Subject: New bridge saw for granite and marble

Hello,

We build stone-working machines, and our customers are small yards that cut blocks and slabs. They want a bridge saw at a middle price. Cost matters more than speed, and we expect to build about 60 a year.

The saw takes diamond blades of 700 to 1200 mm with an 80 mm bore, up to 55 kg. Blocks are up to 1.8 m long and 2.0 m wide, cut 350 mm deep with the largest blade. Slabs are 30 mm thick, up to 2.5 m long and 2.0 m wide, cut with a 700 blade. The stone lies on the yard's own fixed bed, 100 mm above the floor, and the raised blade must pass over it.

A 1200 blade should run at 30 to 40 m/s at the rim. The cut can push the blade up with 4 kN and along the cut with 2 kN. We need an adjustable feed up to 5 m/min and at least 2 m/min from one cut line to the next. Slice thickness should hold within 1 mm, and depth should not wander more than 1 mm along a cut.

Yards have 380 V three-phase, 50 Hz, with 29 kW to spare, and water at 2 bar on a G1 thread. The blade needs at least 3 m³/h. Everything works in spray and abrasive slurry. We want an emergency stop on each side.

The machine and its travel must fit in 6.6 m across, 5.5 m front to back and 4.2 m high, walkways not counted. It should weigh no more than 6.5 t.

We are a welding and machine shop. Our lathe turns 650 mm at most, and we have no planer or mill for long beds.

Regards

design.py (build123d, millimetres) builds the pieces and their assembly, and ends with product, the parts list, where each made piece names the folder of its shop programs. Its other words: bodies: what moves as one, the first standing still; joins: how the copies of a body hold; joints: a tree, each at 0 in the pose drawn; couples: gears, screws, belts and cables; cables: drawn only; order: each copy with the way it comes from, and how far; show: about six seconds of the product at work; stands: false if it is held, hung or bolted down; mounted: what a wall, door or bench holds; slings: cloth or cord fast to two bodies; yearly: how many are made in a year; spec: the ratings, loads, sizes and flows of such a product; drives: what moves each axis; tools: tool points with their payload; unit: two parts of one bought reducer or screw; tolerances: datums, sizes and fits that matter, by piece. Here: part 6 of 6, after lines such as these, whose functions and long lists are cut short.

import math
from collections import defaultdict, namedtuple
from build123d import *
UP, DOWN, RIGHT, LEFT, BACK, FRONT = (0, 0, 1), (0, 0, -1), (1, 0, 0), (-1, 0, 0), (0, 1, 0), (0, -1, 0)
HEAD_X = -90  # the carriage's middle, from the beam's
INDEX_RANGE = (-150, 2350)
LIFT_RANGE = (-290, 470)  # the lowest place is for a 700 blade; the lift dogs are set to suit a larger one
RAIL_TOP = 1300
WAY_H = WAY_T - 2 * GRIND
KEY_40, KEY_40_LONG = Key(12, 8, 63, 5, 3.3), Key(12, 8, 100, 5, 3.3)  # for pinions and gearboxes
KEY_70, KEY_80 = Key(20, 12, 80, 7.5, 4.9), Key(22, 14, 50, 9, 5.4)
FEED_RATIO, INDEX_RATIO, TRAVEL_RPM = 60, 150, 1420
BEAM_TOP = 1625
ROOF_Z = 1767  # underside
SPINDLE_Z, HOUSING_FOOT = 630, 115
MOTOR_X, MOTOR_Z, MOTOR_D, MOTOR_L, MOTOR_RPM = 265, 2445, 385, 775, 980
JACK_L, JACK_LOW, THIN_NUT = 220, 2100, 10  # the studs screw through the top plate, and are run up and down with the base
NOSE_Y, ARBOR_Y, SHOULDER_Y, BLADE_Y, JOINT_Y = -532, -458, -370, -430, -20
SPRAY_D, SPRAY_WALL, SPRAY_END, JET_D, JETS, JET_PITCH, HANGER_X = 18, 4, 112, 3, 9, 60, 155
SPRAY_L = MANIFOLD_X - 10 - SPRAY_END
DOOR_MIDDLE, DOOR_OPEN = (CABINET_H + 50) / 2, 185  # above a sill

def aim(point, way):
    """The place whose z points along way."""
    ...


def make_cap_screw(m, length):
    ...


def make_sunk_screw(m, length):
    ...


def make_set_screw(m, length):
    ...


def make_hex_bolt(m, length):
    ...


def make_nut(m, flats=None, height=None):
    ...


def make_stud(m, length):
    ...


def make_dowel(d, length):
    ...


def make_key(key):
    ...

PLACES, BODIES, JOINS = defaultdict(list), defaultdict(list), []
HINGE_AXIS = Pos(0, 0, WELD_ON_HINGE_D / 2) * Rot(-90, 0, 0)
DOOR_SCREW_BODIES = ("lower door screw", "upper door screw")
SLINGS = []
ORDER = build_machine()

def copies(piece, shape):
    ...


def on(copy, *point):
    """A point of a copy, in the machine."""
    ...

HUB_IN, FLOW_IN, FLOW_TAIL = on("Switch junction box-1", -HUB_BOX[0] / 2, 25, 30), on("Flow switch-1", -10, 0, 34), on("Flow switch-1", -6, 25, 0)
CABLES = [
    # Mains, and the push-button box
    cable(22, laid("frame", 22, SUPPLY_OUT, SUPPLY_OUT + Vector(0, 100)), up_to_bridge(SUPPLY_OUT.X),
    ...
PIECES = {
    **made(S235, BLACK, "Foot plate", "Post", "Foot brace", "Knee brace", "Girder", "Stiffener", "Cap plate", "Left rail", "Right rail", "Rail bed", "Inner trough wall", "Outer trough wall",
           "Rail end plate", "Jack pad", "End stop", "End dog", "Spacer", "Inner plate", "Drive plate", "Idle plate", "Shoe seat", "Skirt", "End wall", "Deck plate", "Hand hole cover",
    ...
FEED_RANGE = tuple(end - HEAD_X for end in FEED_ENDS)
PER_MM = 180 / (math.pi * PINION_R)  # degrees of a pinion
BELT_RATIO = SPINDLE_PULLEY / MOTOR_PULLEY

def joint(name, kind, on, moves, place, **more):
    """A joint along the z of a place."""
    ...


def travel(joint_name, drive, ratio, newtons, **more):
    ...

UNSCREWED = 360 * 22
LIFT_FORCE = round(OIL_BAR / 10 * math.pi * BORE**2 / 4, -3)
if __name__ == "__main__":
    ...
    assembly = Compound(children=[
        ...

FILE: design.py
        *copies("Cap screw M16x50", make_cap_screw(16, 50)),  # Cap screw M16x50
        *copies("Cap screw M16x55", make_cap_screw(16, 55)),  # Cap screw M16x55
        *copies("Cap screw M16x65", make_cap_screw(16, 65)),  # Cap screw M16x65
        *copies("Dowel 12x40", make_dowel(12, 40)),  # Dowel 12x40
        *copies("Hex bolt M6x12", make_hex_bolt(6, 12)),  # Hex bolt M6x12
        *copies("Hex bolt M6x16", make_hex_bolt(6, 16)),  # Hex bolt M6x16
        *copies("Hex bolt M6x20", make_hex_bolt(6, 20)),  # Hex bolt M6x20
        *copies("Hex bolt M8x25", make_hex_bolt(8, 25)),  # Hex bolt M8x25
        *copies("Hex bolt M8x40", make_hex_bolt(8, 40)),  # Hex bolt M8x40
        *copies("Hex bolt M10x16", make_hex_bolt(10, 16)),  # Hex bolt M10x16
        *copies("Hex bolt M10x25", make_hex_bolt(10, 25)),  # Hex bolt M10x25
        *copies("Hex bolt M10x40", make_hex_bolt(10, 40)),  # Hex bolt M10x40
        *copies("Hex bolt M10x45", make_hex_bolt(10, 45)),  # Hex bolt M10x45
        *copies("Hex bolt M10x60", make_hex_bolt(10, 60)),  # Hex bolt M10x60
        *copies("Hex bolt M10x70", make_hex_bolt(10, 70)),  # Hex bolt M10x70
        *copies("Hex bolt M10x130", make_hex_bolt(10, 130)),  # Hex bolt M10x130
        *copies("Hex bolt M12x25", make_hex_bolt(12, 25)),  # Hex bolt M12x25
        *copies("Hex bolt M12x50", make_hex_bolt(12, 50)),  # Hex bolt M12x50
        *copies("Hex bolt M14x35", make_hex_bolt(14, 35)),  # Hex bolt M14x35
        *copies("Hex bolt M16x40", make_hex_bolt(16, 40)),  # Hex bolt M16x40
        *copies("Hex bolt M20x50", make_hex_bolt(20, 50)),  # Hex bolt M20x50
        *copies("Key 12x8x63", make_key(KEY_40)),  # Key 12x8x63
        *copies("Key 12x8x100", make_key(KEY_40_LONG)),  # Key 12x8x100
        *copies("Key 20x12x80", make_key(KEY_70)),  # Key 20x12x80
        *copies("Key 22x14x50", make_key(KEY_80)),  # Key 22x14x50
        *copies("Lock nut M12", make_nut(12, height=6)),  # Lock nut M12
        *copies("Lock nut M20", make_nut(20, height=THIN_NUT)),  # Lock nut M20
        *copies("Nut M8", make_nut(8)),  # Nut M8
        *copies("Nut M12", make_nut(12)),  # Nut M12
        *copies("Nut M20", make_nut(20)),  # Nut M20
        *copies("Set screw M8x6", make_set_screw(8, 6)),  # Set screw M8x6
        *copies("Set screw M8x12", make_set_screw(8, 12)),  # Set screw M8x12
        *copies("Set screw M8x20", make_set_screw(8, 20)),  # Set screw M8x20
        *copies("Stud M20x120", make_stud(20, 120)),  # Stud M20x120
        *copies("Stud M20x220", make_stud(20, JACK_L)),  # Stud M20x220
        *copies("Sunk screw M6x50", make_sunk_screw(6, 50)),  # Sunk screw M6x50
        *copies("Sunk screw M8x55", make_sunk_screw(8, 55)),  # Sunk screw M8x55
        *copies("Sunk screw M12x50", make_sunk_screw(12, 50)),  # Sunk screw M12x50
    ])

product = {
    "name": "Bridge saw for stone",
    "yearly": 60,
    "pieces": PIECES,
    "bodies": dict(BODIES),
    "joins": JOINS,
    # Dowel holes are drilled and reamed through both pieces, bolted together at a trial fit, and the pairs are marked
    "tolerances": {"together": [["Beam flange", "Inner plate"], ["Spindle housing", "Bottom plate"],
                                *[[piece, cheek] for piece in ("Carriage roof", "Fixed guide") for cheek in ("Front cheek", "Rear cheek")]]},
    "joints": [
        joint("index", "slide", "frame", "bridge", aim((0, 0, RAIL_TOP + WAY_H), BACK), range=INDEX_RANGE, lifts_off=True),
        joint("cross shaft", "hinge", "bridge", "cross shaft", PLACES["Torque tube"][0]),
        joint("index rotor", "hinge", "bridge", "index rotor", PLACES["Index rotor"][0]),
        joint("feed", "slide", "bridge", "carriage", aim((HEAD_X, 0, BEAM_TOP + WAY_H), RIGHT), range=FEED_RANGE),
        joint("feed pinion", "hinge", "carriage", "feed pinion", PLACES["Feed shaft"][0]),
        joint("feed rotor", "hinge", "carriage", "feed rotor", PLACES["Feed rotor"][0]),
        joint("lift", "slide", "carriage", "head", aim((HEAD_X, 0, ROOF_Z), UP), range=LIFT_RANGE),
        joint("spindle", "hinge", "head", "spindle", PLACES["Spindle"][0]),
        joint("main rotor", "hinge", "head", "main rotor", PLACES["Main rotor"][0]),
        joint("water valve", "hinge", "head", "valve handle", PLACES["Valve handle"][0] * Rot(0, 90, 0), range=(-90, 0), holds_by=["Valve handle-1", "Ball valve-1"]),
        *[joint(body, "screw", "bridge", body, place, pitch=1, range=(0, UNSCREWED), comes_out=True) for body, place in zip(DOOR_SCREW_BODIES, PLACES["Hex bolt M6x16"])],
        joint("door", "hinge", "bridge", "door", PLACES["Hinge pin"][0] * HINGE_AXIS, range=(0, DOOR_OPEN), after=dict.fromkeys(DOOR_SCREW_BODIES, UNSCREWED)),
    ],

    "couples": [
        {"follows": "cross shaft", "drive": "index", "ratio": -PER_MM, "between": ["Pinion-1", "Rack-2"]},
        {"follows": "index rotor", "drive": "cross shaft", "ratio": INDEX_RATIO, "between": ["Index worm-1", "Index worm wheel-1"], "unit": True},
        {"follows": "feed pinion", "drive": "feed", "ratio": PER_MM, "between": ["Pinion-3", "Rack-3"]},
        {"follows": "feed rotor", "drive": "feed pinion", "ratio": FEED_RATIO, "between": ["Feed worm-1", "Feed worm wheel-1"], "unit": True},
        {"follows": "main rotor", "drive": "spindle", "between": ["Motor pulley-1", "Spindle pulley-1"], "belt": "V-belt-1"},
    ],
    # The inverters limit the travel motors to 500 and 380 N m at their pinions. Bronze in oil takes 5.5 kN of the index and, with the cut, 5 kN of the feed.
    # The lift's force is upward only, and weight and blade take 11.7 kN of it. Five belts pass 28 kW, and a 1200 blade runs at 35 m/s.
    "drives": [
        travel("index", "Index", INDEX_RATIO, 12500, brake=True),
        travel("feed", "Feed", FEED_RATIO, 9500),
        {"joint": "lift", "by": ["Cylinder barrel-1", "Piston rod-1"], "rated": LIFT_FORCE, "peak": LIFT_FORCE, "speed": 16},
        {"joint": "spindle", "by": ["Main motor-1", "Main rotor-1"], "rated": 380, "peak": 760, "speed": round(6 * MOTOR_RPM / BELT_RATIO), "brake": True},
    ],
    "tools": [{"on": "Inner flange-1", "at": (HEAD_X, BLADE_Y, SPINDLE_Z), "payload_kg": 55}],
    "slings": SLINGS,
    # Rails: 380 V three-phase, 63 A, from the supply box through the rail's chain (4 x 16 mm2) to isolator and main breaker; 24 V, 5 A, from the power supply.
    # Main motor, 44 A: three contactors in star-delta, each coil on a PLC output and timed by it, and the overload relay, whose contact the PLC reads; 7 x 6 mm2 through the beam's chain.
    # Contactor 1 (line) feeds U1, V1 and W1 through the overload relay, set to 25.5 A; contactor 2 (delta) feeds W2, U2 and V2, and contactor 3 (star) joins these three.
    # The coils of contactors 2 (delta) and 3 (star) are each fed through the other's break contact, so that the two never close together.
    # The main motor's brake is fed from U1 and V1 through the rectifier in its terminal box. They stay live from star to delta, and the brake sets when contactor 1 drops.
    # Feed motor, 3.7 A: motor breaker 2 and inverter 2, 4 x 1.5 mm2 through the beam's chain and a loop to the carriage.
    # Index motor, 3.7 A: motor breaker 1 and inverter 1, 4 x 1.5 mm2 along the beam's tray. Its brake, 0.3 A: motor breaker 1 and small contactor 2, 3 x 0.75 mm2 beside it.
    # Each inverter takes run and direction from two PLC outputs and its speed from an analogue output, 5 x 0.5 mm2. The feed knob is on an analogue input.
    # Pump motor, 2 A, which raises the head: pump breaker and small contactor 1, 4 x 1.5 mm2. Lowering valve, 24 V 0.9 A: a PLC output, 3 x 1 mm2. Both along the tray.
    # Two reversing, one overtravel and two lift switches, 24 V: junction box, then 7 x 0.5 mm2 to PLC inputs. Flow switch, index switches and encoder: a lead each to PLC inputs.
    # Buttons and meters (2 wires each), knob (3), stop (4) and display (4, with RS-485): 37 x 0.5 mm2 through the rail's chain to the terminal strip, the PLC and the transducer.
    # Earth: a stud each on frame, cabinet and door; the earth terminals bond the mounting panel, and each motor has its own core.
    # Either emergency stop opens both channels of the safety relay; the left one has 4 x 0.5 mm2 along the tray. The relay cuts the 24 V to the PLC's outputs and the return of all five coils,
    # so the contactors drop, the lowering valve and both brakes shut, and it takes the inverters' torque off. The main motor's brake stops the blade in about 4 s.
    "cables": CABLES,
    "order": ORDER,  # screws on the head and the carriage that have no lock washer or lock nut are set with thread locker, which isn't listed
    "show": [
        {"move": {"lift": 300, "feed": -1100}, "seconds": 1},
        {"move": {"lift": 0, "spindle": 360}, "seconds": 0.6},
        {"move": {"feed": 1300, "spindle": 2160}, "seconds": 1.8, "steady": True},
        {"move": {"lift": 400, "spindle": 2520}, "seconds": 0.6},
        {"move": {"index": 900, "spindle": 3240}, "seconds": 1},
        {"move": {"lift": 0, "feed": 0, "spindle": 3960}, "seconds": 1},
    ],
    "stands": False,
    "mounted": [f"Foot plate-{k + 1}" for k in range(len(PLACES["Foot plate"]))],  # each on four M20 anchors of the foundation
    "spec": {"grams": 5_300_000, "volts": 380, "watts": 29000, "mates": [["Hose coupling-1", "G1"]],
             "loads": [{"on": "Inner flange-1", "newtons": newtons, "way": way, "at": (HEAD_X, BLADE_Y, SPINDLE_Z)} for newtons, way in ((4000, UP), (2000, RIGHT))],  # the cut
             "flows": [{"of": "water", "bar": 2, "in": tuple(FLOW_TAIL + Vector(0, 20)), "out": tuple(on("Spray pipe-1", SPRAY_D / 2 - 1, 0, SPRAY_L / 2)), "bore": JET_D - 0.5}]},
}
